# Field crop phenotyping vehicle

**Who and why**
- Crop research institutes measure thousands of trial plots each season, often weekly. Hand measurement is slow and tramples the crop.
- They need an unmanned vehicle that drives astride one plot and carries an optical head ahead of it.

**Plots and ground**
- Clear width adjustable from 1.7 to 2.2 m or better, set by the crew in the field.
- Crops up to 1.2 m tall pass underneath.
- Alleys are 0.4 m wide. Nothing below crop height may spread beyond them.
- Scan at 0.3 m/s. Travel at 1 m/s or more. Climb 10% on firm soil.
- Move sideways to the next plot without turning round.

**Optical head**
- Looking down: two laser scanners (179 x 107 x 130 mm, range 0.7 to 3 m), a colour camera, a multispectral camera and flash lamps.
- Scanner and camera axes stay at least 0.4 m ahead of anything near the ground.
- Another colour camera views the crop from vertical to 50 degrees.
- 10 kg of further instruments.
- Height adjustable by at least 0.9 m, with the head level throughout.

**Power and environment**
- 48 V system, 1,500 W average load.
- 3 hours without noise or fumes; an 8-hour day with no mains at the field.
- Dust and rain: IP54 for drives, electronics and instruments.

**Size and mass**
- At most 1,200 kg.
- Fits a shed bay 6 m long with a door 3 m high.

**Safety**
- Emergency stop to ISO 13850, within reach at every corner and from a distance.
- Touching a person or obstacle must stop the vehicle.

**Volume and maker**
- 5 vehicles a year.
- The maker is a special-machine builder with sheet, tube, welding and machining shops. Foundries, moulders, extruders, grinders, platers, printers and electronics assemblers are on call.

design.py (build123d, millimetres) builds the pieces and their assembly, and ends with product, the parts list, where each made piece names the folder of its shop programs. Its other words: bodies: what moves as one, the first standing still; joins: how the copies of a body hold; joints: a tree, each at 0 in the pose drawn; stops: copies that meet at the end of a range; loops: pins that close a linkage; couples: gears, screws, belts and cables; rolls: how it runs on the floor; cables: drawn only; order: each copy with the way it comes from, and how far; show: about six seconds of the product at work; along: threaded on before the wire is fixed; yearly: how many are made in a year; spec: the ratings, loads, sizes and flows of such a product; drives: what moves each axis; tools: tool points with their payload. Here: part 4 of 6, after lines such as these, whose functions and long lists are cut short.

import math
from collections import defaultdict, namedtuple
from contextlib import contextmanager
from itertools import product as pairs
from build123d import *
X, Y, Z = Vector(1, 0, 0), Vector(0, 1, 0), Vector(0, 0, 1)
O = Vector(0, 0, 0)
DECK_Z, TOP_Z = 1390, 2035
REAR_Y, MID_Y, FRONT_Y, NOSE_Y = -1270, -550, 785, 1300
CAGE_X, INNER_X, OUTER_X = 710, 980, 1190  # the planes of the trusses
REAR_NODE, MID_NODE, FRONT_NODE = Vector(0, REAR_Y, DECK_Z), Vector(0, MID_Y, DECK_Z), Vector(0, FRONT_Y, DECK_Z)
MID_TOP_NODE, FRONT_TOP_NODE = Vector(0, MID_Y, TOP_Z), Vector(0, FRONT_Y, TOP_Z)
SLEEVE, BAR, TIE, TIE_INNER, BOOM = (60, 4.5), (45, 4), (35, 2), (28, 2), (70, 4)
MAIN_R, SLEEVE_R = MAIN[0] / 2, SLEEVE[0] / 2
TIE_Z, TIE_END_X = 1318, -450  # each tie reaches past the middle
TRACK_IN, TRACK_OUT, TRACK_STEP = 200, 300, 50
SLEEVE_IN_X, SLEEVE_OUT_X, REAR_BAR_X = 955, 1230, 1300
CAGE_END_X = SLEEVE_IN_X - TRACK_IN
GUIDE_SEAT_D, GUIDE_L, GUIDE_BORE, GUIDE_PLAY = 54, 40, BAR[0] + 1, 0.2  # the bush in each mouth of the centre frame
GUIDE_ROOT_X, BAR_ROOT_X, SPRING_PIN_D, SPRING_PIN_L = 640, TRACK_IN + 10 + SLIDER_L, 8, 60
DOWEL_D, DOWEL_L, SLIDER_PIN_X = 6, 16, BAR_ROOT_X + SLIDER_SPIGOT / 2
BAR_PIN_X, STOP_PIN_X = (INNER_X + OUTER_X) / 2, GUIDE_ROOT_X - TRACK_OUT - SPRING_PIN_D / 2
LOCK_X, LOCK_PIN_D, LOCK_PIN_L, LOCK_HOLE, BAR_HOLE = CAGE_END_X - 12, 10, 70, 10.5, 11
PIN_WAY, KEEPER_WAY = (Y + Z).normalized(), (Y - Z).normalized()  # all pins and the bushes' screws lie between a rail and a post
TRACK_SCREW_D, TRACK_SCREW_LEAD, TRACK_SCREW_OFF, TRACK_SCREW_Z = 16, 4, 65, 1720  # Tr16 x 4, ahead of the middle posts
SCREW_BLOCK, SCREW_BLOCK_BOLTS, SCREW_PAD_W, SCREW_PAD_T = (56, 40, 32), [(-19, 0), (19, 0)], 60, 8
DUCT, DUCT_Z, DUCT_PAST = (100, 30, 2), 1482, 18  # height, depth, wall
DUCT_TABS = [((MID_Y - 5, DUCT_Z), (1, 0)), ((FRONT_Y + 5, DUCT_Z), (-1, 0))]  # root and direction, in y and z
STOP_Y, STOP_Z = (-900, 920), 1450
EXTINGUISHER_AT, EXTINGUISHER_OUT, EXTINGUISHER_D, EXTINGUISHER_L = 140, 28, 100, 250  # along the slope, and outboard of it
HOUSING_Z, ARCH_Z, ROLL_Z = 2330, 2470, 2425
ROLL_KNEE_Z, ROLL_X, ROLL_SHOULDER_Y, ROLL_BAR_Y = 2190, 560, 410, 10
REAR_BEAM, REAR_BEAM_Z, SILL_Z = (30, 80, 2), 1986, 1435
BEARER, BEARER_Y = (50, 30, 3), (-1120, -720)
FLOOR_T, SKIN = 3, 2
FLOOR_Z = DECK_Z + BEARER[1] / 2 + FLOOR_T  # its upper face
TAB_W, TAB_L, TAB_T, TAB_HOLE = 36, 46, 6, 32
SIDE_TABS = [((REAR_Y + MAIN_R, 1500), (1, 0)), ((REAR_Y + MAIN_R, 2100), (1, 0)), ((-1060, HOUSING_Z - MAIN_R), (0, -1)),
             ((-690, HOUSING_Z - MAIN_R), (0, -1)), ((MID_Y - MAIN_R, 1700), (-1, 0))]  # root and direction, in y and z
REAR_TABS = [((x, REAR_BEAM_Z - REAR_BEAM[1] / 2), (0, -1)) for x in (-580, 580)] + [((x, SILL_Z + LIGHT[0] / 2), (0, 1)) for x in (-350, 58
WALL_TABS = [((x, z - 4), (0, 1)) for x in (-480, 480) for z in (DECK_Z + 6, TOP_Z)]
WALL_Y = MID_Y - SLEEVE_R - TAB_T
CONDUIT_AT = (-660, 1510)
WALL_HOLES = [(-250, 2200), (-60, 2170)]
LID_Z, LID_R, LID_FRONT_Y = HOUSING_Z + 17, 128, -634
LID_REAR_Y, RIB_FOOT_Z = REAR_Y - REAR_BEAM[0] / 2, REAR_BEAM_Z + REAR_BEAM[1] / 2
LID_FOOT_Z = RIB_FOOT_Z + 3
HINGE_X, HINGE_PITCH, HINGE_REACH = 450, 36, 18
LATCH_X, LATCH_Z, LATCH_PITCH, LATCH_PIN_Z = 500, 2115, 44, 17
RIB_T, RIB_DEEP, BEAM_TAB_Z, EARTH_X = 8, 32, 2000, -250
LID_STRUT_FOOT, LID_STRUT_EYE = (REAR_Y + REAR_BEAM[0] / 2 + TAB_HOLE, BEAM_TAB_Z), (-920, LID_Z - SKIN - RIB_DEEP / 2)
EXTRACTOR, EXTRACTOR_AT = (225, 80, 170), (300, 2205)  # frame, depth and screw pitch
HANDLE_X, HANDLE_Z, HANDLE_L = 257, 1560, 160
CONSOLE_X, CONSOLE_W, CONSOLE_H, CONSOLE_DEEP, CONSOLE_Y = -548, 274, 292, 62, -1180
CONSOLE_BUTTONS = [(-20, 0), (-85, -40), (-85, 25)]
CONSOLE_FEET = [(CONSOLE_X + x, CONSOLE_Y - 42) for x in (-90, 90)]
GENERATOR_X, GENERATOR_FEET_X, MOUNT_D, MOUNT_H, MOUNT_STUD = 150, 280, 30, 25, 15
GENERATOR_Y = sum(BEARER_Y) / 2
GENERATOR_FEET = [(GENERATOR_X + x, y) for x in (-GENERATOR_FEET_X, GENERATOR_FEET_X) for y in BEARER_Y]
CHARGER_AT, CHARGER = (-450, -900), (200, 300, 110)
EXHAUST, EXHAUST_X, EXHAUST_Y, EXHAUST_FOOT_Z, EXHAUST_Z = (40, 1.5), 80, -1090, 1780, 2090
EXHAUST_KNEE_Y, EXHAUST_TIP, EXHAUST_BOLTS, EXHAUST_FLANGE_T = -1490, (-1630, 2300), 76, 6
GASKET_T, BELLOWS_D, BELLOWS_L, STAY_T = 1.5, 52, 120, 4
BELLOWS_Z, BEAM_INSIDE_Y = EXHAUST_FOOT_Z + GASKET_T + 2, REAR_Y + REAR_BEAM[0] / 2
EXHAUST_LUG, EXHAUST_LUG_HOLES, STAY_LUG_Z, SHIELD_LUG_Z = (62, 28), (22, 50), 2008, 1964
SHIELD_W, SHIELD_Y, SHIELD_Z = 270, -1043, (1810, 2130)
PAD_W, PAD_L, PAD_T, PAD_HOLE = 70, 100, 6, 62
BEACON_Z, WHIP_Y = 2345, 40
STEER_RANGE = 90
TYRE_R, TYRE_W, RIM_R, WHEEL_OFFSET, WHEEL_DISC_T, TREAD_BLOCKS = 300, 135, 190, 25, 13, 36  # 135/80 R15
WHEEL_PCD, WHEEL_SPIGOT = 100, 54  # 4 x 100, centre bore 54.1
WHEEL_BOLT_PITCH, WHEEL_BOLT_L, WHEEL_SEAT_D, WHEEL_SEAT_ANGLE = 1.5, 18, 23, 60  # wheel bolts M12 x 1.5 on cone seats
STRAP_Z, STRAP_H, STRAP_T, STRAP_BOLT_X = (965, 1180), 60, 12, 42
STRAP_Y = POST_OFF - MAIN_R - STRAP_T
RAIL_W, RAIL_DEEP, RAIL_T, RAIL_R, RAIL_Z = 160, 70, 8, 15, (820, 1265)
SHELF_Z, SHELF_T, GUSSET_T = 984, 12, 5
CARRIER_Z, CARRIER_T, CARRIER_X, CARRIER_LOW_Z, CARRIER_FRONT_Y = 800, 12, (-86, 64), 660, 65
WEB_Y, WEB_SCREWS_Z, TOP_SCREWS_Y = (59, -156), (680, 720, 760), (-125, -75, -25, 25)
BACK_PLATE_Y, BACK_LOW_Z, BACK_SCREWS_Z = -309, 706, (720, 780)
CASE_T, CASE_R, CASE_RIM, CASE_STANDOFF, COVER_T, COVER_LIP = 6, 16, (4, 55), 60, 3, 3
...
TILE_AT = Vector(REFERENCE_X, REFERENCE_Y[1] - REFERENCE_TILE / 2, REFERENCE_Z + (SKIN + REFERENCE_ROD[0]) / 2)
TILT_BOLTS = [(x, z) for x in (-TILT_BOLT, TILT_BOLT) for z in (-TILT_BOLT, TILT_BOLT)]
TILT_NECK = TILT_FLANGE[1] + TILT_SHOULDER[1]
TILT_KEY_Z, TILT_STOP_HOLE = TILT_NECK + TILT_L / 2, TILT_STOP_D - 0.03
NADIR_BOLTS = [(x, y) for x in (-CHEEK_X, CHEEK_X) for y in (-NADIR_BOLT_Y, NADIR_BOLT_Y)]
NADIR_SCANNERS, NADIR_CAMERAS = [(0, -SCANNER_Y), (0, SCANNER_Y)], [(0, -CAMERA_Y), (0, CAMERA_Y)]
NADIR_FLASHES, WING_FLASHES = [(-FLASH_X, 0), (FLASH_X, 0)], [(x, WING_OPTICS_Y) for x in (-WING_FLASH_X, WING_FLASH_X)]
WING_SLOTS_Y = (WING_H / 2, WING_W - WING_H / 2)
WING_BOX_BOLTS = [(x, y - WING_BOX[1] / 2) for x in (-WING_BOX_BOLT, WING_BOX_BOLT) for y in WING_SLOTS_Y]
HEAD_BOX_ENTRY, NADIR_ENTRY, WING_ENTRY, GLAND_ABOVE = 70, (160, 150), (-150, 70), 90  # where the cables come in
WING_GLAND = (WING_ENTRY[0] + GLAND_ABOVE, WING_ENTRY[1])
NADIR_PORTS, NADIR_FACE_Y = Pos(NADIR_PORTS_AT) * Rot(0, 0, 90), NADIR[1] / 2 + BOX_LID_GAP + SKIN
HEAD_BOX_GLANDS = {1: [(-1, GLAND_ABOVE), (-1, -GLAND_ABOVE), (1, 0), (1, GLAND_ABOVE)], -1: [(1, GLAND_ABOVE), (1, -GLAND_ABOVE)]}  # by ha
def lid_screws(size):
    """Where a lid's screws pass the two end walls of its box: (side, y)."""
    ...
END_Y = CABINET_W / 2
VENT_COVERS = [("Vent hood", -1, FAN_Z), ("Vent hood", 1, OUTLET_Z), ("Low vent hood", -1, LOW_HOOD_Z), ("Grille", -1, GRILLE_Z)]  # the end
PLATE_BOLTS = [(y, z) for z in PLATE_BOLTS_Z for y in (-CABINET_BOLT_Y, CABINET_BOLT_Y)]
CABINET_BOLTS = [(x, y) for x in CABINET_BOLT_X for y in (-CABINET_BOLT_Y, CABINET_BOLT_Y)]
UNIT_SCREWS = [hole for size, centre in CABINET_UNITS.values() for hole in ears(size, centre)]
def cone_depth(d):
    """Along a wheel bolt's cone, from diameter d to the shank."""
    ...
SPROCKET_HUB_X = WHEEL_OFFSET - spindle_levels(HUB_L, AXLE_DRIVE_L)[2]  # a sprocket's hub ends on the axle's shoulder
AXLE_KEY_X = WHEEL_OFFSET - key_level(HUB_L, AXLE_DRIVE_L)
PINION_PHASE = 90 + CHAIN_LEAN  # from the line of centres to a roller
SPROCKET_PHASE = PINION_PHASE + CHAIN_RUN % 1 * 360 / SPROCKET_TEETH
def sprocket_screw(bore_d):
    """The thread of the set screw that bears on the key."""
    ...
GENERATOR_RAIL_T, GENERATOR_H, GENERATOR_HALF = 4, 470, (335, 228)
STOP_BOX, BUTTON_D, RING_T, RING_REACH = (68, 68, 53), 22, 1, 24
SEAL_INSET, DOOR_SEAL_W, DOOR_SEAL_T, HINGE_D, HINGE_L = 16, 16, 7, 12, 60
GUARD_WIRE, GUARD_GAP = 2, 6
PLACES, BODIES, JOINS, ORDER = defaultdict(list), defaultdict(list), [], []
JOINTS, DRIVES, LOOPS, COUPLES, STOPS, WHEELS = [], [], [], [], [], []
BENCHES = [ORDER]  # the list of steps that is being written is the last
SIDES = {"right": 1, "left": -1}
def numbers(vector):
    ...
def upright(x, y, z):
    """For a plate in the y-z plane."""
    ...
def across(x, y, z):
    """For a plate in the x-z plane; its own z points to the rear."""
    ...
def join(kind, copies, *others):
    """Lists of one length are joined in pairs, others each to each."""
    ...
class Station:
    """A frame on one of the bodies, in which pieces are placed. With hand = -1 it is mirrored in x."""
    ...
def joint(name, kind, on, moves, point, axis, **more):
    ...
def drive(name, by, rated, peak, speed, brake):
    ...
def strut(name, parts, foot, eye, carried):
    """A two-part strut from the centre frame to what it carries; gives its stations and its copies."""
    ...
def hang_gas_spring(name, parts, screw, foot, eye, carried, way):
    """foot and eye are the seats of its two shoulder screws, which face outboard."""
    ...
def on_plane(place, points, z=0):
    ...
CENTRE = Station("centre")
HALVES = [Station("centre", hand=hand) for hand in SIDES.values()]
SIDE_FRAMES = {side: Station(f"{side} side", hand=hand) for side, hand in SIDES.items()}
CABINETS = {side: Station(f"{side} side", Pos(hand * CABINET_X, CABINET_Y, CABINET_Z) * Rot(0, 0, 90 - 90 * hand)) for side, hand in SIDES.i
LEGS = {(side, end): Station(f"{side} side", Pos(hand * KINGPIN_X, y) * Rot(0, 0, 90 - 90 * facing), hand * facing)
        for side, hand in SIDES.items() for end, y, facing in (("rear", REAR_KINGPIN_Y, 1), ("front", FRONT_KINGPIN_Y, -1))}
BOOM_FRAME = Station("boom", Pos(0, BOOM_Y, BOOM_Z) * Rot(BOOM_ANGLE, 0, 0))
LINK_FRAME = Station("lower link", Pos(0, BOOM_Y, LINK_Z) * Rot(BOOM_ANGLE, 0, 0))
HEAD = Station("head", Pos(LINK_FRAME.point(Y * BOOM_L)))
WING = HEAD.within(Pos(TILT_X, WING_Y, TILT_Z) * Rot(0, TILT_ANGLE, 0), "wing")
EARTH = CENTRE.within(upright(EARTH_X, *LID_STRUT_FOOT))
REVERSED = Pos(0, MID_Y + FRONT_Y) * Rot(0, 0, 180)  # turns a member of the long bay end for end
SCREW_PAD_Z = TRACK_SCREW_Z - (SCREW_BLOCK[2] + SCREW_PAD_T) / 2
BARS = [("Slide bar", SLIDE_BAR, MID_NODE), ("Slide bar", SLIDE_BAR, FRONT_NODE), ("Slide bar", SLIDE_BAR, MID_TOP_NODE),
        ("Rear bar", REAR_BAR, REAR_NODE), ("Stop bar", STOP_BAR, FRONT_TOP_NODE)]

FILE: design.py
# ---------------------------------------------------------------- building: centre frame and housing


def weld_centre_frame():
    s, planes = CENTRE, (CAGE_X, -CAGE_X)

    def both(name, member, way, *on, y=0, z=0):
        return s.put(name, [Pos(x, y, z) * member.place for x in planes], way, 90, weld=on)

    mid = s.put("Cross tube", Pos(MID_NODE) * CROSS_TUBE.place)
    rails = both("Cage rail", LONG_RAIL, Y, mid)
    front = s.put("Cross tube", Pos(FRONT_NODE) * CROSS_TUBE.place, Y, weld=[rails])
    rear_posts, front_posts = both("Cage post", POST, Z, mid), both("Cage post", POST, Z, front, y=FRONT_Y - MID_Y)
    for turn in (Location(), REVERSED):
        s.put("Cage stay", [Pos(x, 0) * turn * CAGE_STAY.place for x in planes], Z, TOP_Z - DECK_Z, weld=[rear_posts, front_posts])
    top = s.put("Cross tube", Pos(MID_TOP_NODE) * CROSS_TUBE.place, Z, weld=[rear_posts])
    front_top = [half.put("Guide sleeve", Pos(FRONT_TOP_NODE) * GUIDE_SLEEVE.place, Z, flip="z", weld=[[on]])[0] for half, on in zip(HALVES, front_posts)]
    top_rails = [half.put("Cage rail", Pos(CAGE_X, 0, TOP_Z - DECK_Z) * LONG_RAIL.place, X, 90, "z", weld=[top, [sleeve]]) for half, sleeve in zip(HALVES, front_top)]
    s.put("Boom cheek", [upright(x, MID_Y, DECK_Z) for x in (CHEEK_X, -CHEEK_X)], Y, weld=[mid, top])
    s.put("Actuator foot", upright(*FRONT_NODE), (0, -0.85, 0.53), weld=[front])
    s.put("Gas spring foot", [upright(side * (GAS_X - GAS_LUG_T / 2), FRONT_Y, DECK_Z) for side in (1, -1)], Z, weld=[front])

    short_rails = both("Housing rail", SHORT_RAIL, -Y, mid)
    for y in reversed(BEARER_Y):
        s.put("Floor bearer", Pos(0, y) * FLOOR_BEARER.place, -Y, y - REAR_Y + 40, weld=[short_rails])
    rear = s.put("Cross tube", Pos(REAR_NODE) * CROSS_TUBE.place, -Y, weld=[short_rails])
    left_hoop = s.put("Housing hoop", Pos(-CAGE_X, 0) * HOUSING_HOOP.place, Z, weld=[rear])
    beam, sill = (s.put(name, member.place, X, weld=[left_hoop]) for name, member in (("Housing beam", HOUSING_BEAM), ("Sill", SILL)))
    right_hoop = s.put("Housing hoop", Pos(CAGE_X, 0) * HOUSING_HOOP.place, X, 90, weld=[rear, beam, sill])
    with s.group("roll bars", Z, 400):
        arch = s.put("Arch", ARCH.place, weld=[top, left_hoop, right_hoop])
        spine = s.put("Spine", SPINE.place, Y, weld=[arch])
        roll_bar = s.put("Roll bar", ROLL_BAR.place, Y, weld=[spine, front_top])

    for half, hoop, rear_post in zip(HALVES, (right_hoop, left_hoop), rear_posts):
        for (y, z), (dy, dz) in SIDE_TABS:
            half.put("Panel tab", at((CAGE_X, y, z), X, (0, dy, dz)), X, weld=[[rear_post] if dy < 0 else hoop])
        half.put("Beacon pad", Pos(CAGE_X + MAIN_R, MID_Y, BEACON_Z), X, weld=[arch])
        half.put("Nut pad", at((CAGE_X, MID_Y, SCREW_PAD_Z), Z, Y), Y, weld=[[rear_post]])
    for (x, z), (_, dz) in REAR_TABS:
        s.put("Panel tab", at((x, REAR_Y, z), Y, Z * dz), -Y, weld=[beam if dz < 0 else sill])
    for (x, z), _ in WALL_TABS:
        s.put("Panel tab", at((x, WALL_Y + TAB_T / 2, z), Y, Z), -Y, weld=[mid if z < LINK_Z else top])
    for x in (STRUT_SEAT_X - TAB_T / 2, TAB_T / 2 - STRUT_SEAT_X, EARTH_X - TAB_T / 2):
        s.put("Panel tab", upright(x, LID_STRUT_FOOT[0] - TAB_HOLE, BEAM_TAB_Z), Y, weld=[beam])
    for half_w, z in ((EXHAUST[0] / 2, STAY_LUG_Z), (SHIELD_W / 2 - SKIN, SHIELD_LUG_Z)):
        s.put("Exhaust lug", [upright(EXHAUST_X + side * (half_w - TAB_T / 2), BEAM_INSIDE_Y, z) for side in (-1, 1)], Y, weld=[beam])
    s.put("Aerial pad", at((0, ROLL_BAR_Y + MAIN_R, ROLL_Z), Z, Y), Y, weld=[roll_bar])
    s.put("Aerial pad", Pos(MAIN_R - CAGE_X, WHIP_Y, TOP_Z), X, weld=[top_rails[1]])


def fit_exhaust():
    s, flange_z = CENTRE, EXHAUST_FOOT_Z + GASKET_T

    def screw_to_lugs(half_w, z):
        for side in (-1, 1):
            s.fasten("Button screw M6x10", [(EXHAUST_X + side * half_w, BEAM_INSIDE_Y + along, z) for along in EXHAUST_LUG_HOLES], X * side, 15)

    s.put("Exhaust gasket", Pos(EXHAUST_X, EXHAUST_Y, EXHAUST_FOOT_Z + GASKET_T / 2), Z)
    with s.group("exhaust", Z, 600):
        flange = s.put("Exhaust flange", Pos(EXHAUST_X, EXHAUST_Y, flange_z + EXHAUST_FLANGE_T / 2))
        bellows = s.put("Bellows", Pos(EXHAUST_X, EXHAUST_Y, BELLOWS_Z), Z, weld=[flange])
        pipe = s.put("Exhaust pipe", Pos(EXHAUST_X, 0) * EXHAUST_PIPE.place, Z, weld=[bellows])
        for side in (-1, 1):
            s.put("Exhaust stay", upright(EXHAUST_X + side * (EXHAUST[0] + STAY_T) / 2, BEAM_INSIDE_Y, STAY_LUG_Z), X * side, weld=[pipe])
    s.fasten("Cap screw M8x20", [(EXHAUST_X + side * EXHAUST_BOLTS / 2, EXHAUST_Y, flange_z + EXHAUST_FLANGE_T) for side in (-1, 1)], Z, 25)
    screw_to_lugs(EXHAUST[0] / 2 + STAY_T, STAY_LUG_Z)
    s.put("Heat shield", across(EXHAUST_X, SHIELD_Y, SHIELD_Z[0]), Z, 400)
    screw_to_lugs(SHIELD_W / 2, SHIELD_LUG_Z)

def fit_generator():
    s = CENTRE
    with s.group("housing floor", [Z * 300, Y * -800]):
        floor = s.put("Housing floor", Pos(0, GENERATOR_Y, FLOOR_Z - FLOOR_T))
        for d, points in ((5, ears(CHARGER, CHARGER_AT)), (6, CONSOLE_FEET)):
            s.fasten(f"Clinch nut M{d}", [(x, y, FLOOR_Z - FLOOR_T) for x, y in points], -Z, press=[floor])
    s.fasten("Rubber mount", [(x, y, FLOOR_Z) for x, y in GENERATOR_FEET], Z)
    s.fasten("Lock nut M6", [(x, y, FLOOR_Z - FLOOR_T - BEARER[2]) for x, y in GENERATOR_FEET], -Z)
    s.unit(["Generator frame", "Generator engine", "Generator alternator", "Generator tank"], Pos(GENERATOR_X, GENERATOR_Y, FLOOR_Z + MOUNT_H), Z, 1100)
    s.fasten("Cap screw M6x10", [(x, y, FLOOR_Z + MOUNT_H + GENERATOR_RAIL_T) for x, y in GENERATOR_FEET], Z, 20)
    fit_exhaust()
    s.put("Charger", Pos(*CHARGER_AT, FLOOR_Z) * Rot(0, 0, 180), Z, 1100)
    s.fasten("Cap screw M5x8", [(x, y, FLOOR_Z + EAR_T) for x, y in ears(CHARGER, CHARGER_AT)], Z)
    for k, way in enumerate((X, -Y)):
        EARTH.put("Earth ring", at(Z * k * RING_T, Z, way), Z)
    EARTH.fasten("Cap screw M6x10", [Z * 2 * RING_T], Z)
    console = s.within(across(CONSOLE_X, CONSOLE_Y, FLOOR_Z + CONSOLE_H / 2))
    with s.group("console", [Z * 50, Y * -300]):
        console.put("Console")
        for name, (x, y) in zip(("Stop button", "Start button", "Key switch"), CONSOLE_BUTTONS):
            console.put(name, Pos(x, y, SKIN), Z)
        console.fasten("Contact block", [(x, y, 0) for x, y in CONSOLE_BUTTONS], -Z)
    s.put("Button screw M6x10", [Pos(x, y, FLOOR_Z + SKIN) for x, y in CONSOLE_FEET], [Z * 60, Y * -200])


def fit_panels():
    s, panel_off = CENTRE, TAB_T / 2 + SKIN / 2
    wall = across(0, WALL_Y, 0)
    s.put("Front wall", across(0, WALL_Y, DECK_Z), Z, 1100)
    s.fasten("Button screw M6x10", on_plane(wall, tab_holes(WALL_TABS), SKIN), -Y, 15)
    s.put("Grommet", [wall * Pos(x, z) for x, z in WALL_HOLES], Y, 20)
    s.put("Extractor", wall * Pos(*EXTRACTOR_AT, SKIN), -Y, 100)
    s.fasten("Button screw M5x12", on_plane(wall, around([EXTRACTOR_AT], fan_bolts(EXTRACTOR))), Y)
    s.put("Finger guard", wall * Pos(*EXTRACTOR_AT, SKIN + EXTRACTOR[1]), -Y)
    s.fasten("Button screw M5x12", on_plane(wall, around([EXTRACTOR_AT], fan_bolts(EXTRACTOR)), SKIN + EXTRACTOR[1] + GUARD_WIRE), -Y)
    rear = across(0, REAR_Y - TAB_T / 2, 0)
    with s.group("rear panel", -Y, 80):
        s.put("Rear panel", across(0, REAR_Y - panel_off, DECK_Z))
        s.put("Handle", [rear * Pos(x, HANDLE_Z, SKIN) * Rot(0, 0, 90) for x in (-HANDLE_X, HANDLE_X)], -Y)
        s.fasten("Button screw M6x10", on_plane(rear, HANDLE_SCREWS), Y)
    s.fasten("Button screw M6x10", on_plane(rear, tab_holes(REAR_TABS), SKIN), -Y)
    fit_housing_lid()
    for half in HALVES:
        panel = upright(CAGE_X + TAB_T / 2, 0, 0)
        half.put("Side panel", upright(CAGE_X + panel_off, REAR_Y, DECK_Z), X, 700, "z")
        half.fasten("Button screw M6x10", on_plane(panel, tab_holes(SIDE_TABS), SKIN), X)
        half.put("Grommet", panel * at((*CONDUIT_AT, SKIN), -Z), X, 20)


def fit_housing_lid():
    """Two gas springs lift it for refuelling, and hold it open at the end of their stroke."""
    s, lid, hinge, foot, eye = CENTRE, Station("lid"), yz(HINGE_Y, HINGE_Z), yz(*LID_STRUT_FOOT), yz(*LID_STRUT_EYE)
    with s.group("lid", Z, 500):
        skin = lid.put("Lid", at((0, LID_REAR_Y, LID_FOOT_Z), Y, -X))
        ribs = lid.put("Lid rib", [upright(x, LID_REAR_Y + SKIN, RIB_FOOT_Z) for x in (-HINGE_X, HINGE_X)], Y - Z, weld=[skin])
    for x in (-HINGE_X, HINGE_X):
        s.step(s.copy("Hinge leaf", Pos(x, HINGE_Y, LID_Z)) + lid.copy("Hinge flap", Pos(x, HINGE_Y, LID_Z)), Z)
    for on, y in ((s, HINGE_Y + HINGE_REACH), (lid, HINGE_Y - HINGE_REACH)):
        on.fasten("Blind rivet", [(x, y, LID_Z + SKIN) for x in HINGE_RIVETS_X], Z)
    for side, hand in SIDES.items():
        keeper = s.put("Latch keeper", across(hand * LATCH_X, LID_REAR_Y, REAR_BEAM_Z), -Y)
        place, strap = across(hand * LATCH_X, LID_REAR_Y, LATCH_Z), Station(f"{side} latch")
        latch = strap.copy("Latch strap", place) + keeper
        s.step(lid.copy("Latch bracket", place) + latch[:1], -Y)
        joint(strap.body, "hinge", lid, strap, (place * Pos(0, 0, LATCH_PIN_Z)).position, -X, range=[0, 90], holds_by=latch)
        seat, way = X * hand * STRUT_SEAT_X, [X * hand * 60, Z * -60, X * hand * 300]
        spring = hang_gas_spring(f"{side} lid spring", ("Lid spring rod", "Lid spring tube"), "Shoulder screw 8x10", foot + seat, eye + seat, lid, way)
    for on, z in ((s, REAR_BEAM_Z), (lid, LATCH_Z)):
        on.fasten("Blind rivet", [(x, LID_REAR_Y - SKIN, z) for x in LATCH_RIVETS_X], -Y)
    a, b, c = (foot - hinge).length, (eye - hinge).length, LID_SPRING.closed + LID_SPRING.stroke
    swing = round(math.degrees(math.acos((a * a + b * b - c * c) / (2 * a * b))) - (foot - hinge).get_angle(eye - hinge), 2)
    joint("lid", "hinge", s, lid, hinge, -X, range=[0, swing], holds_by=latch, after={f"{side} latch": 90 for side in SIDES})
    STOPS.extend([{"joint": "lid", "at": 0, "between": [ribs[0], "Housing beam-1"]}, {"joint": "lid", "at": swing, "between": spring}])


BEACON_AT = Vector(CAGE_X + MAIN_R + PAD_HOLE, MID_Y, BEACON_Z)
ANTENNA_AT, WHIP_AT = Vector(0, ROLL_BAR_Y + MAIN_R + PAD_HOLE, ROLL_Z), Vector(MAIN_R + PAD_HOLE - CAGE_X, WHIP_Y, TOP_Z)


def fit_aerials():
    for half in HALVES:
        half.unit(["Beacon base", "Beacon dome"], Pos(BEACON_AT + Z * PAD_T / 2), Z)
        half.fasten("Cap screw M6x16", [BEACON_AT - Z * PAD_T / 2], -Z)
    for name, point in (("GNSS antenna", ANTENNA_AT), ("Whip aerial", WHIP_AT)):
        CENTRE.put(name, Pos(point + Z * PAD_T / 2), Z)
        CENTRE.fasten("Aerial screw", [point - Z * PAD_T / 2], -Z)


# ---------------------------------------------------------------- building: side frames

SLOPE = (HOOP_SHOULDER - HOOP_KNEE).normalized()
SLOPE_UP = X.cross(SLOPE)
EXTINGUISHER_SEAT = at(HOOP_KNEE + SLOPE * EXTINGUISHER_AT + SLOPE_UP * (MAIN_R + PAD_T / 2) + X * (INNER_X + EXTINGUISHER_OUT), -SLOPE_UP, SLOPE)
STOP_SEAT_X = OUTER_X - MAIN_R


def weld_side_frame(side):
    """Gives the sleeve that ends the inward travel."""
    s, planes, height = SIDE_FRAMES[side], (INNER_X, OUTER_X), TOP_Z - DECK_Z

    def sleeve(node, way, *on):
        return s.put("Side sleeve", Pos(node) * SIDE_SLEEVE.place, way, flip="z", weld=on)

    def both(name, member, way, *on, travel=60):
        return s.put(name, [Pos(x, 0) * member.place for x in planes], way, travel, "z", weld=on)

    def posts(y, on):
        return s.put("Post", [Pos(x, y - MID_Y) * POST.place for x in planes], Z, flip="z", weld=[on])

    mid = sleeve(MID_NODE, None)
    long_rails = both("Deck rail", DECK_RAIL, Y, mid)
    front = sleeve(FRONT_NODE, Y, long_rails)
    short_rails = both("Short rail", SHORT_RAIL, -Y, mid)
    rear = sleeve(REAR_NODE, -Y, short_rails)
    rear_posts, front_posts = posts(MID_Y, mid), posts(FRONT_Y, front)
    s.put("Diagonal", [Pos(INNER_X, 0) * REVERSED * DIAGONAL.place, Pos(OUTER_X, 0) * DIAGONAL.place], Z, height, "z", weld=[rear_posts, front_posts])
    mid_top, front_top = sleeve(MID_TOP_NODE, Z, rear_posts), sleeve(FRONT_TOP_NODE, Z, front_posts)
    for x, way in zip(planes, (-X, X)):
        s.put("Long rail", Pos(x, 0, height) * LONG_RAIL.place, way, 90, "z", weld=[mid_top, front_top])
    struts = both("Strut", STRUT, Z, short_rails)
    rear_hoops = both("Rear hoop", REAR_HOOP, (0, -1, 1), rear, mid_top, struts)
    front_hoops = both("Front hoop", FRONT_HOOP, Y, front, front_top)
    braces = both("Leg brace", LEG_BRACE, -Z, long_rails)
    cradles = both("Cradle", CRADLE, -Z, short_rails, front_hoops, braces, travel=700)
    for end in ("rear", "front"):
        for z in STRAP_Z:
            LEGS[side, end].put("Leg strap", across(0, STRAP_Y + STRAP_T / 2, z), -Y, flip="z", weld=[cradles])
    for y in (CABINET_Y - CABINET_BOLT_Y, CABINET_Y + CABINET_BOLT_Y):
        s.put("Cabinet bearer", Pos(CABINET_X, y, CABINET_Z - CABINET_BEARER_T / 2), Z, weld=[cradles])
        s.put("Cabinet hanger", upright(CABINET_X - HANGER_T / 2, y, CABINET_Z + PLATE_BOLTS_Z[1]), -X, flip="z", weld=[long_rails[:1]])
    for y, rails in zip(STOP_Y, (short_rails, front_hoops)):
        s.put("Stop plate", upright(STOP_SEAT_X - PAD_T / 2, y, STOP_Z), -X, flip="z", weld=[rails[1:]])
    for ((y, z), (dy, _)), on in zip(DUCT_TABS, (rear_posts, front_posts)):
        s.put("Duct tab", at((OUTER_X + MAIN_R + TAB_T / 2, y, z), X, Y * dy), X, weld=[on[1:]])
    s.put("Screw pad", at((INNER_X, MID_Y, SCREW_PAD_Z), Z, Y), Y, weld=[rear_posts[:1]])
    s.put("Extinguisher plate", EXTINGUISHER_SEAT, SLOPE_UP, flip="z", weld=[rear_hoops[:1]])
    name, member = ("Tie rod", TIE_ROD) if side == "right" else ("Tie tube", TIE_TUBE)
    s.put(name, [Pos(0, y, TIE_Z) * member.place for y in (REAR_POST_Y, FRONT_POST_Y)], -X, flip="z", weld=[cradles[:1]])
    return mid[0]


def fit_bar(side, piece, member, node):
    """The bar goes into the centre frame with its slider; the bush follows over it, and a screw keeps the bush in."""
    s, half, reach = SIDE_FRAMES[side], HALVES[side == "left"], REAR_BAR_X - GUIDE_ROOT_X
    if member is STOP_BAR:
        bar = s.put(piece, Pos(node) * member.place, X, reach)
    else:
        with s.group(f"{piece} {len(PLACES[piece]) + 1}", X, reach):
            bar = s.put(piece, Pos(node) * member.place)
            slider = s.put("Bar slider", at(node + X * BAR_ROOT_X, X, PIN_WAY), -X)
            s.fasten("Dowel pin", [node + X * SLIDER_PIN_X + PIN_WAY * (BAR[0] - DOWEL_L - 1) / 2], PIN_WAY, 20, press=[bar, slider])
    half.put("Guide bush", at(node + X * (CAGE_END_X - GUIDE_L), X, PIN_WAY), X, reach, "x")
    half.fasten("Button screw M5x6", [node + X * LOCK_X + KEEPER_WAY * SLEEVE_R], KEEPER_WAY, 15)
    return bar


def fit_track_screw(side):
    """It pushes amid the bars, so that they don't cock in their guides, and it holds the side frame while the pins are out."""
    s, half, y = SIDE_FRAMES[side], HALVES[side == "left"], MID_Y + TRACK_SCREW_OFF
    turning, blocks, seats = s.within(body=f"{side} track screw"), [], []
    for on, name, x in ((half, "Track nut", CAGE_X), (s, "Track bearing", INNER_X)):
        seats.append((on, at((x, y, SCREW_PAD_Z + SCREW_PAD_T / 2), Z, Y)))
        blocks += on.copy(name, seats[-1][1])
    screw = turning.copy("Track screw", at((INNER_X, y, TRACK_SCREW_Z), X))
    s.step(blocks + screw, [Z * 20, X * 900])
    for on, seat in seats:
        on.fasten("Cap screw M8x20", on_plane(seat, SCREW_BLOCK_BOLTS, -SCREW_PAD_T), -Z)
    joint(turning.body, "hinge", s, turning, s.point((INNER_X, y, TRACK_SCREW_Z)), s.way(X))
    COUPLES.append({"follows": turning.body, "drive": f"{side} track", "ratio": 360 / TRACK_SCREW_LEAD, "between": screw + blocks[:1], "unit": True})


def fit_side_frame(side):
    """The track is set at rest, on the wheels: they are turned across, their brakes freed, five pins drawn, and the lead screw wound with a socket."""
    s, name, locks = SIDE_FRAMES[side], f"{side} track", {}
    bars = [fit_bar(side, *one)[0] for one in BARS]
    with s.group(f"{side} side frame", X, 2 * INNER_X):
        sleeve = weld_side_frame(side)
    s.fasten("Spring pin", [node + X * BAR_PIN_X for _, _, node in BARS], PIN_WAY, 70, press=[bars])
    stop = s.fasten("Spring pin", [FRONT_TOP_NODE + X * STOP_PIN_X], PIN_WAY, 70, press=[bars[-1:]])
    for k, (_, _, node) in enumerate(BARS, 1):
        lock, seat = s.within(body=f"{side} lock pin {k}"), node + X * LOCK_X + PIN_WAY * SLEEVE_R
        (locks[lock.body],) = lock.fasten("Lock pin", [seat], PIN_WAY, LOCK_PIN_L + 5)
        joint(lock.body, "slide", CENTRE, lock, lock.point(seat), PIN_WAY, range=[0, LOCK_PIN_L + 5], loose=True)
    joint(name, "slide", CENTRE, s, s.point(MID_NODE + X * INNER_X), s.way(X), range=[-TRACK_IN, TRACK_OUT],
          holds_by=[locks[f"{side} lock pin 1"], bars[0]], after=dict.fromkeys(locks, LOCK_PIN_L + 5))
    STOPS.extend([{"joint": name, "at": -TRACK_IN, "between": [sleeve, "Cross tube-1"]},
                  {"joint": name, "at": TRACK_OUT, "between": [f"Guide sleeve-{1 + list(SIDES).index(side)}", stop[0]]}])
    fit_track_screw(side)

    s.put("Cable duct", CABLE_DUCT.place, X)
    s.fasten("Button screw M6x10", [(DUCT_X - DUCT[1] / 2 + DUCT[2], y, z) for y, z in tab_holes(DUCT_TABS)], X)
    for y in STOP_Y:
        seat = s.within(upright(STOP_SEAT_X, y, STOP_Z))
        seat.unit(["Stop box", "Stop mushroom"], Location(), Z)
        seat.fasten("Button screw M5x12", [(x, z, -PAD_T) for x, z in STOP_BOLTS], -Z, 15)
    seat = s.within(EXTINGUISHER_SEAT * Rot(180, 0, 0))
    seat.unit(["Extinguisher", "Extinguisher foot", "Extinguisher valve"], Pos(0, 0, PAD_T / 2), Z)
    seat.fasten("Cap screw M6x12", [(x, y, -PAD_T / 2) for x, y in EXTINGUISHER_BOLTS], -Z)


# ---------------------------------------------------------------- building: wheel legs

GEARHEAD_Z = SHELF_Z + SHELF_T + ADAPTER_T
GEARBOX_AT = Vector(GEARBOX_AXIS_X, PINION_Y, PINION_Z)
BACK_FACE_Y = BACK_PLATE_Y - CARRIER_T / 2
GUARD_COS, GUARD_SIN = polar(1, GUARD_SLOPE)
GUARD_EDGE = Vector(GUARD_X, BACK_FACE_Y - GUARD_T * (2 - GUARD_COS), GUARD_BOLT_Z - GUARD_TOP / 2)
SKIRT_Y = GUARD_EDGE.Y - GUARD_SLOPE_L * GUARD_SIN + GUARD_T * (2 * GUARD_COS - 1)


def fit_key(s, d, z, side=1):
    s.put("Parallel key", at((side * (d / 2 - KEY_DEPTH), 0, z), X * side, Z), X * side, 20)


def build_cartridge(still, turning, name, shaft, length, drive_l, ring_l, keys):
    """Two taper roller bearings, back to back and packed with grease.

    The spindle is pressed into the lower cone while a tube through the housing backs its ring. The upper cone slides on, and the lock nut clamps both on their spacer.
    """

    def bearing(place, way):
        cup, cone = still.copy("Bearing cup", place), turning.copy("Bearing cone", place)
        still.step(cup + cone, way, 90)
        join("press", cup, barrel)
        return cone

    low, top = spindle_levels(length, drive_l)[0] + BEARING_T, HOUSING_START + length - 1
    barrel = still.put(f"{name} housing", Pos(0, 0, HOUSING_START))
    lower = bearing(at(Z * low, -Z), -Z)
    still.put("Shaft seal", Pos(0, 0, HOUSING_START + 0.5), -Z, press=[barrel])
    turning.put(shaft, Location(), -Z, length + 70, press=[lower])
    turning.put(f"{name} spacer", Pos(0, 0, low), Z, length + 70)
    bearing(Pos(0, 0, top - ring_l - BEARING_T), Z)
    if ring_l:
        turning.put("Seal ring", Pos(0, 0, top - ring_l), Z, 90)
        still.put("Shaft seal", at(Z * (top - ring_l + 2 + SEAL_W), -Z), Z, 90, press=[barrel])
    turning.put("Bearing nut", Pos(0, 0, top), Z)
    for side in keys:
        fit_key(turning, DRIVE_D, key_level(length, drive_l), side)


def fit_steering(corner, leg, carrier):
    with leg.group(f"{corner} bracket", -Y, 500):
        rail = leg.put("Leg rail", across(0, STRAP_Y, RAIL_Z[0]), flip="x")
        shelf = leg.put("Leg shelf", Pos(0, 0, SHELF_Z + SHELF_T / 2), -Y, 100, "z", weld=[rail])
        for side in (-1, 1):
            leg.put("Leg gusset", upright(side * (RAIL_W + GUSSET_T) / 2, 0, SHELF_Z), X * side, flip="z", weld=[rail, shelf])
    leg.fasten("Hex bolt M12x20", [(x, STRAP_Y - RAIL_T, z) for x in (-STRAP_BOLT_X, STRAP_BOLT_X) for z in STRAP_Z], -Y)
    with leg.group(f"{corner} kingpin", -Z, 260):
        face = Pos(0, 0, CARRIER_Z)
        build_cartridge(leg.within(face), carrier.within(face), "Kingpin", "Kingpin", *KINGPIN)
    with leg.group(f"{corner} steering drive", [Z * 65, Y * -450]):
        face = Pos(0, 0, GEARHEAD_Z)
        fixed = [leg.copy(name, face)[0] for name in ("Steering gearhead", "Steering flange", "Steering motor")]
        output = carrier.copy("Steering output", face)
        leg.step(fixed + output)
        adapter = leg.put("Gearhead adapter", Pos(0, 0, GEARHEAD_Z - ADAPTER_T), -Z)
        leg.fasten("Dowel pin", [(x, y, GEARHEAD_Z) for x, y in GEARHEAD_DOWELS], -Z, 25, press=[adapter])
        leg.fasten("Cap screw M6x20", [(x, y, GEARHEAD_Z - ADAPTER_T) for x, y in ring(GEARHEAD_PCD, start=0)], -Z)
    leg.fasten("Dowel pin", [(*ADAPTER_DOWEL, GEARHEAD_Z - ADAPTER_T)], Z, 25, press=[adapter, shelf])
    for side in (-1, 1):
        leg.put("Cap screw M10x35", [Pos(x, y, GEARHEAD_Z) for x, y in ring(HOUSING_PCD) if x * side > 0], [Z * 40, X * side * 250])
    joint(f"{corner} steering", "hinge", leg, carrier, leg.point(Z * CARRIER_Z), Z, range=[-STEER_RANGE, STEER_RANGE])
    drive(f"{corner} steering", fixed[:1] + output, 110, 280, 60, False)


def fit_guard(corner, s):
    """The hood's upper flange lies on the carrier's back plate, and the skirt hangs behind its lip. The bumper stands ahead of both."""
    face = across(GUARD_X, SKIRT_Y, SKIRT_Z[0] + BUMPER_H / 2)
    with s.group(f"{corner} guard", -Y):
        hood = s.put("Guard hood", at(GUARD_EDGE, (0, GUARD_COS, -GUARD_SIN), -X), flip="x")
        s.put("Guard skirt", at((GUARD_X, SKIRT_Y, SKIRT_Z[0]), Y, -X), -Z, flip="x", weld=[hood])
        s.put("Bumper", face, -Y)
        s.fasten("Button screw M6x10", on_plane(face, BUMPER_BOLTS, -SKIN), Y)
    s.fasten("Button screw M6x12", [(x, BACK_FACE_Y - GUARD_T, z) for x, z in GUARD_SCREWS], -Y)


def fit_carrier(corner, leg, s):
    wheel, pinion = s.within(body=f"{corner} wheel"), s.within(body=f"{corner} pinion")
    axle = at((WHEEL_OFFSET, 0, TYRE_R), -X, CHAIN_WAY) * Rot(0, 0, 180 + (SPROCKET_PHASE - 180) % (360 / SPROCKET_TEETH))
    hub = Pos(SPROCKET_HUB_X - WHEEL_OFFSET, 0) * axle
    motor_shaft = at((SPROCKET_HUB_X, PINION_Y, PINION_Z), -X, CHAIN_WAY) * Rot(0, 0, PINION_PHASE % (360 / PINION_TEETH))
    side_x, cover_x = CARRIER_X[1] + OUTER_PLATE_T, CASE_X - CASE_STANDOFF
    with leg.group(f"{corner} carrier", [Z * -15, Y * -600]):
        case = s.put("Chain case", upright(CASE_X + CASE_T / 2, 0, TYRE_R), flip="z")
        rim = s.put("Case rim", upright(CASE_X - CASE_RIM[1] / 2, 0, TYRE_R), -X, flip="z", weld=[case])
        top = s.put("Carrier top", Pos(0, 0, CARRIER_Z - CARRIER_T / 2), X, flip="z", weld=[case])
        s.put("Carrier web", [across(0, y, CARRIER_Z) for y in WEB_Y], X, 170, "z", weld=[case, top])
        s.put("Carrier back", across(0, BACK_PLATE_Y, CARRIER_Z), -Y, flip="z", weld=[case, rim])
        s.put("Obstacle sensor", across(SENSOR_X, BACK_FACE_Y, SENSOR_Z), -Y)
        s.fasten("Cap screw M6x20", [(x, BACK_FACE_Y + CARRIER_T, z) for x, z in SENSOR_SCREWS], Y)
        with s.group(f"{corner} hub", X, 200):
            build_cartridge(s.within(upright(WHEEL_OFFSET, 0, TYRE_R) * Rot(180, 0, 0)), wheel.within(axle), "Hub", "Axle", *AXLE)
        s.fasten("Cap screw M10x16", [(CASE_X, y, TYRE_R + z) for y, z in ring(HOUSING_PCD)], -X)
        fixed = [s.copy(name, Pos(GEARBOX_AT))[0] for name in ("Bevel gearbox", "Planetary stage", "Traction motor")]
        shaft = pinion.copy("Gearbox shaft", motor_shaft)
        s.step(fixed + shaft, X, 220)
        s.fasten("End washer", [(CASE_X, y, z) for y, z in GEARBOX_BOLTS], -X)
        s.fasten("Cap screw M10x20", [(CASE_X - WASHER_T, y, z) for y, z in GEARBOX_BOLTS], -X)
        fit_key(pinion.within(motor_shaft), PINION_BORE, SPROCKET_HUB_X - AXLE_KEY_X)
        wheels = []
        for frame, name, bore_d in ((pinion.within(motor_shaft), "Pinion", PINION_BORE), (wheel.within(hub), "Sprocket", DRIVE_D)):
            wheels += frame.put(name, Location(), Z)
            frame.fasten("Set screw", [sprocket_screw(bore_d)["from"]], X, 12)
        chain = s.copy("Chain", at((CHAIN_X, PINION_Y, PINION_Z), -X, CHAIN_WAY), "z")
        BENCHES[-1].append({"put": chain, "in_place": "wound"})
        s.fasten("Cover standoff", [(CASE_X, y, z) for y, z in CASE_POSTS], -X)
        with s.group(f"{corner} chain cover", -X):
            cover = s.put("Chain cover", upright(cover_x - COVER_T / 2, 0, TYRE_R), flip="z")
            s.put("Case seal", upright(cover_x + CASE_SEAL[1] / 2, 0, TYRE_R), X, flip="z", glue=[cover])
        s.fasten("Button screw M6x10", [(cover_x - COVER_T, y, z) for y, z in CASE_POSTS], -X)
        s.put("Carrier side", upright(side_x - OUTER_PLATE_T / 2, 0, CARRIER_Z), X, flip="z")
        s.fasten("Button screw M6x12", [(side_x, y, z) for y, z in OUTER_SCREWS], X)
    s.fasten("Dowel pin", [(*KINGPIN_DOWEL, CARRIER_Z)], -Z, 200, press=[top])
    s.fasten("Hex bolt M12x25", [(x, y, CARRIER_Z - CARRIER_T) for x, y in ring(WHEEL_PCD)], -Z, 200)
    fit_guard(corner, s)
    disc = wheel.within(axle * Pos(0, 0, WHEEL_OFFSET) * Rot(180, 0, 0))
    tyre = disc.unit(["Rim", "Tyre"], Location(), Z, 200)[1]
    disc.fasten("Wheel bolt", [(x, y, WHEEL_OFFSET + WHEEL_DISC_T - cone_depth(WHEEL_SEAT_D)) for x, y in ring(WHEEL_PCD)], Z)

    joint(f"{corner} wheel", "hinge", s, wheel, s.point(Z * TYRE_R), X)
    joint(f"{corner} pinion", "hinge", s, pinion, s.point(GEARBOX_AT), X)
    # The chain gives 33:13 on top of the gearbox's 30:1
    COUPLES.append({"follows": f"{corner} pinion", "drive": f"{corner} wheel", "between": wheels, "belt": chain[0]})
    drive(f"{corner} wheel", fixed[:1] + shaft, 160, 400, 236, True)
    WHEELS.append([f"{corner} wheel", tyre])


# ---------------------------------------------------------------- building: cabinets

UNIT_X = SKIN + PLATE_RISE  # the mounting plate's face
TRAY_Z = SKIN + GALVANISED_T
HINGE_AT = (CABINET_DEEP - 1, END_Y + HINGE_D / 2)


def fit_board(s, name, place, sheet):
    """place lies on the far face of the sheet."""
    board = s.within(place)
    board.fasten("Board standoff", [(x, y, 0) for x, y in BOARD_HOLES], Z, press=[sheet])
    board.put(name, Pos(0, 0, BOARD_RISE), Z)
    board.fasten("Pan screw M3x6", [(x, y, BOARD_RISE + BOARD_T) for x, y in BOARD_HOLES], Z)


def fit_gland(s, point, way, opening=Z, name="Gland", inside=40):
    """Also for other things that a nut holds in a wall."""
    s.fasten(name, [point], way, inside + 5)
    s.put(f"{name} nut", at(Vector(point) - way * SKIN, -way), [way * -inside, opening * 200])

def build_cabinet(side, s):
    shell = s.put("Cabinet shell", upright(0, 0, 0))
    for _, end, z in VENT_COVERS:
        s.put("Clinch nut M5", [at((HOOD_X + x, end * (END_Y - SKIN), z + up), Y * -end) for x, up in HOOD_SCREWS], [Y * -end * 40, X * 200], press=[shell])
    s.put("Cabinet floor", Location(), -Z, weld=[shell])
    s.put("Cabinet roof", Pos(0, 0, CABINET_H) * Rot(180, 0, 0), Z, weld=[shell])
    s.put("Lock tab", [upright(CABINET_DEEP - SKIN - LOCK_TAB_T / 2, LOCK_Y, z) for z in LOCKS_Z], [X * -20, Y * 150, X * 100], weld=[shell])
    s.put("Hinge pin", [Pos(*HINGE_AT, z) for z in DOOR_HINGES_Z], Y, weld=[shell])

    def wall(end, z, out=0):
        return at((HOOD_X, end * (END_Y + out), z), Y * -end, X * end)

    with s.group(f"{side} battery", [Z * 40, X * 260]):
        tray = s.put("Battery tray", Pos(BATTERY_X, 0, SKIN))
        s.fasten("Clinch nut M6", [(x, y, TRAY_Z) for x, y in CABINET_BOLTS], Z, press=[tray])
        s.put("Battery", Pos(BATTERY_X, 0, TRAY_Z), Z)
    strap_screws = [(BATTERY_X, y, 0) for y in (-BATTERY_BOLT_Y, BATTERY_BOLT_Y)]
    with s.group(f"{side} battery strap", [Z * 40, X * 260]):
        over = Pos(BATTERY_X, 0, TRAY_Z + BATTERY[2] + STRAP_GAP + GALVANISED_T) * Rot(180, 0, 0)
        strap = s.put("Battery strap", over)
        s.fasten("Clinch nut M6", [(x, y, TRAY_Z + GALVANISED_T) for x, y, _ in strap_screws], Z, press=[strap])
        s.put("Battery pad", over * Pos(0, 0, GALVANISED_T), -Z, 280, glue=[strap])
    s.fasten("Button screw M6x12", strap_screws, -Z)
    with s.group(f"{side} electrics", [X * 20, Y * 22, X * 260]):
        back = UNIT_X - GALVANISED_T
        sheet = s.put("Mounting plate", upright(back, 0, 0))
        s.fasten("Clinch nut M5", [(back, y, z) for y, z in UNIT_SCREWS], -X, press=[sheet])
        s.fasten("Clinch nut M6", [(SKIN + GALVANISED_T, y, z) for y, z in PLATE_BOLTS], X, press=[sheet])
        for name, (_, centre) in CABINET_UNITS.items():
            s.put(LEFT_UNITS.get(name, name) if side == "left" else name, upright(UNIT_X, *centre), X)
        s.fasten("Cap screw M5x8", [(UNIT_X + EAR_T, y, z) for y, z in UNIT_SCREWS], X)
        fit_board(s, "Stop board", upright(back, *STOP_BOARD_AT), sheet)
    s.fasten("Button screw M6x10", [(0, y, z) for y, z in PLATE_BOLTS[:2]], -X)
    s.put("Fan", wall(-1, FAN_Z, -SKIN) * Rot(0, 0, 90), [Y * 110, X * 200])
    s.fasten("Button screw M5x12", [(HOOD_X + x, -END_Y, FAN_Z + z) for x, z in fan_bolts(FAN)], -Y)
    for name, end, z in VENT_COVERS:
        if name == "Grille":
            s.put(name, across(HOOD_X, -END_Y, z), -Y)
        else:
            with s.group(f"{side} hood at {z}", Y * end):
                s.put(name, wall(end, z, HOOD_DEEP))
                s.put(name.replace("hood", "mat"), wall(end, z, HOOD_DEEP - SKIN), Y * -end)
        s.fasten("Button screw M5x8", [(HOOD_X + x, end * (END_Y + SKIN), z + up) for x, up in HOOD_SCREWS], Y * end)
    for end, (x, name) in pairs((-1, 1), zip(GLAND_X, ("Conduit fitting", "Gland"))):
        fit_gland(s, (x, end * END_Y, GLAND_Z), Y * end, X, name)
    inside, leaf = at((DOOR_X, 0, CABINET_H / 2), -X, -Y), s.within(body=f"{side} door")
    with s.group(f"{side} door", [Z * 25, X * 100]):
        door = leaf.put("Cabinet door", inside)
        leaf.put("Hinge socket", [Pos(*HINGE_AT, z) for z in DOOR_HINGES_Z], Y, weld=[door])
        leaf.put("Door seal", inside * Pos(0, 0, SKIN), -X, glue=[door])
    BENCHES[-1][-1]["turn"] = {"at": numbers(s.point(HINGE_AT)), "axis": numbers(Z), "angle": 90}  # it is hung open, and swung shut
    undone = {}
    for k, z in enumerate(LOCKS_Z, 1):
        screw = s.within(body=f"{side} door screw {k}")
        head = screw.fasten("Door screw", [(DOOR_X, LOCK_Y, z)], X)
        undone[screw.body] = 360 * (DOOR_X - CABINET_DEEP + 15)
        joint(screw.body, "screw", s, screw, s.point((DOOR_X, LOCK_Y, z)), s.way(X), pitch=PITCH[6], range=[0, undone[screw.body]], comes_out=True)
    joint(leaf.body, "hinge", s, leaf, s.point((*HINGE_AT, DOOR_HINGES_Z[0])), Z, range=[0, DOOR_SWING[side]], holds_by=head + door, after=undone)


def fit_cabinet(side):
    s = CABINETS[side]
    with s.group(f"{side} cabinet", X, 320):
        build_cabinet(side, s)
    s.fasten("Cap screw M6x20", [(x, y, -CABINET_BEARER_T) for x, y in CABINET_BOLTS], -Z)
    s.fasten("Button screw M6x16", [(-HANGER_T, y, z) for y, z in PLATE_BOLTS[2:]], -X)


# ---------------------------------------------------------------- building: boom and head


def fit_bushes(s, hubs):
    for side in (-1, 1):
        s.fasten("Flanged bush", [(side * PIVOT_HUB_L / 2, y, 0) for y in (0, BOOM_L)], X * side, press=[hubs])


def fit_pivot_pin(s, point):
    s.put("Pivot pin", at(point, X), -X, PIN_L + 10)
    for way in (X, -X):
        s.fasten("End washer", [point + way * CHEEKS_W / 2], way)
        s.fasten("Cap screw M10x16", [point + way * (CHEEKS_W / 2 + WASHER_T)], way)


def fit_links():
    s = LINK_FRAME
    with s.group("lower link", Y, BOOM_L):
        rear = s.put("Pivot hub", PIVOT_HUB.place)
        tubes = s.put("Link tube", [Pos(x, 0) * LINK_TUBE.place for x in (-LINK_X, LINK_X)], Y, weld=[rear])
        fit_bushes(s, rear + s.put("Pivot hub", Pos(0, BOOM_L) * PIVOT_HUB.place, Y, weld=[tubes]))
    fit_pivot_pin(CENTRE, s.point(O))
    s = BOOM_FRAME
    with s.group("boom", Y, BOOM_L):
        spar = s.put("Boom tube", BOOM_TUBE.place)
        hubs = s.put("Pivot hub", [Pos(0, y) * PIVOT_HUB.place for y in (0, BOOM_L)], X, 150, weld=[spar])
        s.put("Gas spring bar", [at(Y * y, X) for y in GAS_HEADS], X, 170, weld=[spar])
        s.put("Actuator lug", upright(0, *ACTUATOR_EYE), -Z, weld=[spar])
        fit_bushes(s, hubs)
        for y, way in ((-BOOM_TAIL, -Y), (BOOM_L + BOOM_TAIL, Y)):
            s.fasten("Tube plug", [Y * y], way, press=[spar])
    fit_pivot_pin(CENTRE, s.point(O))
    joint("lift", "hinge", CENTRE, s, s.point(O), X, range=[BOOM_LOW - BOOM_ANGLE, BOOM_HIGH - BOOM_ANGLE])
    joint("lower link", "hinge", CENTRE, LINK_FRAME, LINK_FRAME.point(O), X)
    joint("levelling", "hinge", s, HEAD, s.point(Y * BOOM_L), X)
    LOOPS.append({"between": [LINK_FRAME.body, HEAD.body], "at": numbers(HEAD.point(O)), "axis": numbers(X)})


def fit_struts():
    case, rod, unit = strut("actuator", ("Actuator case", "Actuator rod"), yz(*ACTUATOR_FOOT), BOOM_FRAME.point(yz(*ACTUATOR_EYE)), BOOM_FRAME)
    case.step(unit, -Y, 120)
    for end in (case, rod):
        end.fasten("Shoulder screw 10x30", [X * -15], X, 50)
        end.fasten("Lock nut M8", [X * -15], -X, 20)
    drive("lift", unit, 3400, 3400, 0.7, True)
    for side, hand in SIDES.items():
        for k, (foot, along) in enumerate(zip(GAS_FEET, GAS_HEADS), 1):
            seat = X * hand * GAS_X
            ends = yz(*foot) + seat, BOOM_FRAME.point(Y * along) + seat
            hang_gas_spring(f"{side} gas spring {k}", ("Gas spring tube", "Gas spring rod"), "Shoulder screw 10x10", *ends, BOOM_FRAME, X * hand)
    return case


def fit_optics(s, floor_t, cameras, flashes):
    """Cameras and flash lamps stand on a floor at z = 0 and are screwed from below."""
    for name, centre in cameras:
        s.put(name, Pos(*centre, floor_t), Z, 200)
    for centre in flashes:
        s.unit(["Flash lamp", "Flash window"], Pos(*centre, floor_t), Z, 200)
    s.fasten("Button screw M6x10", [(x, y, 0) for x, y in around([centre for _, centre in cameras], CAMERA_BOLTS) + around(flashes, FLASH_BOLTS)], -Z)


def fit_clinch_nuts(s, size, walls, t=SKIN, z=None):
    for side in (-1, 1):
        points = [(side * (size[0] / 2 - t), y, z or size[2] + 2 * SKIN - BOX_SCREW_DROP) for on, y in lid_screws(size) if on == side]
        s.fasten("Clinch nut M5", points, X * -side, 10, press=[walls])


def screw_lid(s, size, z):
    for side in (-1, 1):
        s.fasten("Button screw M5x8", [(side * (size[0] / 2 + BOX_LID_GAP + SKIN), y, z) for on, y in lid_screws(size) if on == side], X * side, 20)


def close_box(s, name, seal, size):
    top = size[2] + 2 * SKIN
    over = Pos(0, 0, top) * Rot(180, 0, 0)
    with s.group(f"{name} {len(PLACES[name]) + 1}", Z):
        lid = s.put(name, over)
        s.put(seal, over * Pos(0, 0, SKIN), -Z, glue=[lid])
    screw_lid(s, size, top - BOX_SCREW_DROP)


HEAD_BOXES = {side: HEAD.within(across(hand * HEAD_BOX_X, HEAD_BOX_Y, HEAD_BOX[1] / 2)) for side, hand in SIDES.items()}
HEAD_UNITS = {"right": {"Power box": PORT_BOX_AT}, "left": {"Network switch": PORT_BOX_AT, "Inertial unit": INERTIAL_AT}}
NADIR_FRAME = HEAD.within(Pos(0, NADIR_Y))
WING_BOX_FRAME = WING.within(Pos(WING_BOX_AT, WING_BOX[1] / 2, WING_H / 2))
WORM_FRAME = HEAD.within(at((TILT_X, BEAM_FACE_Y, TILT_Z), Y, X))


def fit_head():
    s = HEAD
    with s.group("head carrier", Y, 200):
        beam = s.put("Head beam", HEAD_BEAM.place)
        masts = [s.put("Mast plate", upright(x, 0, 0), -X, x - BEAM_X[0] + 20, weld=[beam])[0] for x in (CHEEK_X, -CHEEK_X)]
        s.put("Cable bar", HEAD_CABLE_BAR.place, X, 600, weld=[masts])
        s.put("Tilt plate", across(TILT_X, BEAM_FACE_Y + TILT_PLATE_T / 2, TILT_Z), Y, weld=[beam])
        arm = s.put("Reference arm", REFERENCE_ARM.place, -X, weld=[masts[1:]])
        s.put("Reference tile", Pos(TILE_AT), Z, weld=[arm])
    for z in (0, LINK_GAP):
        fit_pivot_pin(s, Z * z)
    s.put("Signal lamp", Pos(LAMP_AT), Z)
    s.fasten("Signal lamp nut", [LAMP_AT - Z * CABLE_BAR[1]], -Z)
    s.put("Daylight sensor", Pos(TILE_AT + Z * SKIN / 2), Z)
    s.fasten("Button screw M6x10", on_plane(Pos(TILE_AT), UNIT_BOLTS, -SKIN / 2), -Z)

    for side, hand in SIDES.items():
        case, half = HEAD_BOXES[side], HEAD_BOX[0] / 2
        with s.group(f"{side} head box", [Z * 10, Y * -300]):
            walls = case.put("Trigger box" if side == "right" else "Network box")
            fit_clinch_nuts(case, HEAD_BOX, walls)
            case.put("Grommet", at((-hand * half, 0, HEAD_BOX_ENTRY), X * hand), X * -hand, 20)
            for end, y in HEAD_BOX_GLANDS[hand]:
                fit_gland(case, (end * half, y, HEAD_BOX_ENTRY), X * end)
            if side == "right":
                fit_board(case, "Trigger board", Pos(TRIGGER_BOARD_AT), walls)
            for name, centre in HEAD_UNITS[side].items():
                case.put(name, Pos(*centre, SKIN), Z, 200)
            case.fasten("Button screw M6x10", [(x, y, 0) for x, y in around(HEAD_UNITS[side].values(), UNIT_BOLTS)], -Z)
        bolts = [hand * HEAD_BOX_X + x for x in (-HEAD_BOX_BOLT, HEAD_BOX_BOLT)]
        s.fasten("Cap screw M6x16", [(x, BEAM_Y, SKIN) for x in bolts], Z, 20)
        s.fasten("Lock nut M6", [(x, BEAM_Y, -BEAM[2]) for x in bolts], -Z, BEAM[1] + 10)
        close_box(case, "Head box lid", "Box seal", HEAD_BOX)

    s = NADIR_FRAME
    fit_clinch_nuts(s, NADIR, s.put("Nadir pan", Location(), Z), NADIR_T, NADIR_SCREW_Z)
    s.fasten("Cap screw M5x12", [(x, y, NADIR_T) for x, y in NADIR_BOLTS], Z)
    for centre in NADIR_SCANNERS:
        s.unit(["Laser scanner", "Scanner window"], Pos(*centre, NADIR_T), Z)
    s.fasten("Button screw M6x10", [(x, y, 0) for x, y in around(NADIR_SCANNERS, SCANNER_BOLTS)], -Z)
    fit_optics(s, NADIR_T, list(zip(("Colour camera", "Multispectral camera"), NADIR_CAMERAS)), NADIR_FLASHES)
    s.put("Power box", Pos(0, 0, NADIR_T) * NADIR_PORTS, Z)
    s.fasten("Button screw M6x10", on_plane(NADIR_PORTS, UNIT_BOLTS), -Z)
    with s.group("nadir hood", Z, 250):
        s.put("Nadir hood", Pos(0, 0, NADIR_HOOD_H) * Rot(180, 0, 0))
        for x in (-NADIR_ENTRY[0], NADIR_ENTRY[0]):
            fit_gland(s, (x, -NADIR_FACE_Y, NADIR_ENTRY[1]), -Y, -Z)
        fit_gland(s, (NADIR_SENSOR[0], NADIR_FACE_Y, NADIR_SENSOR[1]), Y, -Z, "Range sensor", RANGE_SENSOR_L)
    screw_lid(s, NADIR, NADIR_SCREW_Z)


def fit_wing():
    s, shaft = WING, WING.within(at(O, -Y, X))
    fixed = [WORM_FRAME.copy(name)[0] for name in ("Worm gearbox", "Worm motor")]
    sleeve = s.copy("Worm sleeve", at(Y * (BEAM_FACE_Y - WING_Y), Y, X))
    HEAD.step(fixed + sleeve, -Y, 150)
    WORM_FRAME.fasten("Cap screw M8x20", [(x, y, TILT_PLATE_T) for x, y in TILT_BOLTS], Z)
    with s.group("wing", Y, 130):
        profile = s.put("Wing profile", Pos(0, WING_W / 2))
        for x in (-TILT_FLANGE_BOLT, TILT_FLANGE_BOLT):
            s.put("Slot nut", at((x, SLOT_LIP, 0), -Y, X), X if x > 0 else -X, WING_UP)
        for x in (-WING_BOX_BOLT, WING_BOX_BOLT):
            s.put("Slot nut", [Pos(WING_BOX_AT + x, y, WING_H / 2 - SLOT_LIP) for y in WING_SLOTS_Y], X, WING_DOWN)
        for x, way in ((-WING_UP, -X), (WING_DOWN, X)):
            s.fasten("Profile cap", [(x, WING_W / 2, 0)], way, press=[profile])
        flange = shaft.put("Tilt shaft", Location(), Z)
        shaft.put("Tilt stop pin", Pos(0, TILT_STOP_R), Z, press=[flange])
        shaft.fasten("Cap screw M8x20", [(x, 0, TILT_FLANGE[1]) for x in (-TILT_FLANGE_BOLT, TILT_FLANGE_BOLT)], Z)
        fit_key(shaft, TILT_D, TILT_KEY_Z)
    shaft.fasten("End washer", [Z * (TILT_NECK + TILT_L)], Z)
    shaft.fasten("Cap screw M10x16", [Z * (TILT_NECK + TILT_L + WASHER_T)], Z)

    s = WING_BOX_FRAME
    fit_clinch_nuts(s, WING_BOX, s.put("Wing box", Location(), Z))
    s.fasten("Cap screw M8x12", [(x, y, SKIN) for x, y in WING_BOX_BOLTS], Z)
    fit_optics(s, SKIN, [("Colour camera", (0, WING_OPTICS_Y))], WING_FLASHES)
    s.put("Grommet", at((-WING_BOX[0] / 2, *WING_ENTRY), X), -X, 20)
    fit_gland(s, (-WING_BOX[0] / 2, *WING_GLAND), -X)
    fit_gland(s, (WING_SENSOR[0], WING_BOX[1] / 2, WING_SENSOR[1]), Y, Z, "Range sensor", RANGE_SENSOR_L)
    close_box(s, "Wing lid", "Wing seal", WING_BOX)
    joint("tilt", "hinge", HEAD, WING, WING.point(O), Y, range=[-TILT_ANGLE, TILT_STEEPEST - TILT_ANGLE])
    drive("tilt", fixed[:1] + sleeve, 100, 180, 12, True)


weld_centre_frame()
fit_generator()
fit_panels()
fit_aerials()
for side in SIDES:
    fit_side_frame(side)
    for end in ("rear", "front"):
        corner, leg = f"{side} {end}", LEGS[side, end]
        fit_steering(corner, leg, leg.within(body=f"{corner} carrier"))
        fit_carrier(corner, leg, leg.within(body=f"{corner} carrier"))
    fit_cabinet(side)
fit_links()
ACTUATOR = fit_struts()
fit_head()
fit_wing()


# ---------------------------------------------------------------- cables

CABLES, SHEATH, LIVE = [], "black rubber", "red rubber"


def stops_of(route):
    """A route names a station and then points in it. A point may be paired with the way in which the cable passes it."""
    stops = []
    for item in route:
        if isinstance(item, Station):
            station = item
        else:
            point, way = item if isinstance(item, tuple) and len(item) == 2 else (item, None)
            stops.append((station.body, station.point(point), station.way(way) if way else None))
    return stops


def smoothed(stops):
    """Each stop with its way; where none is given, the mean of the two runs that meet there."""
    for k, (body, point, way) in enumerate(stops):
        near = [stop[1] for stop in stops[max(k - 1, 0):k + 2]]
        yield body, point, (way or sum(((b - a).normalized() for a, b in zip(near, near[1:])), O)).normalized()


def lay(d, stops, finish=SHEATH):
    CABLES.append({"d": d, "finish": finish, "through": [[body, numbers(point), numbers(way)] for body, point, way in smoothed(stops)]})


def cable(d, *route, finish=SHEATH):
    lay(d, stops_of(route), finish)


def bundle(spread, route, leads):
    """Leads that lie round one route, through a gland with a hole for each. A lead is its diameter, its own route before and after, and its finish."""
    shared = list(smoothed(stops_of(route)))
    for k, (d, before, after, *finish) in enumerate(leads):
        aside = Vector(polar(spread, 360 * k / len(leads)))
        lane = [(body, Plane(point, x_dir=way.cross(Vector(3, 5, 8)), z_dir=way).from_local_coords(aside), way) for body, point, way in shared]
        lay(d, stops_of(before) + lane + stops_of(after), *finish)
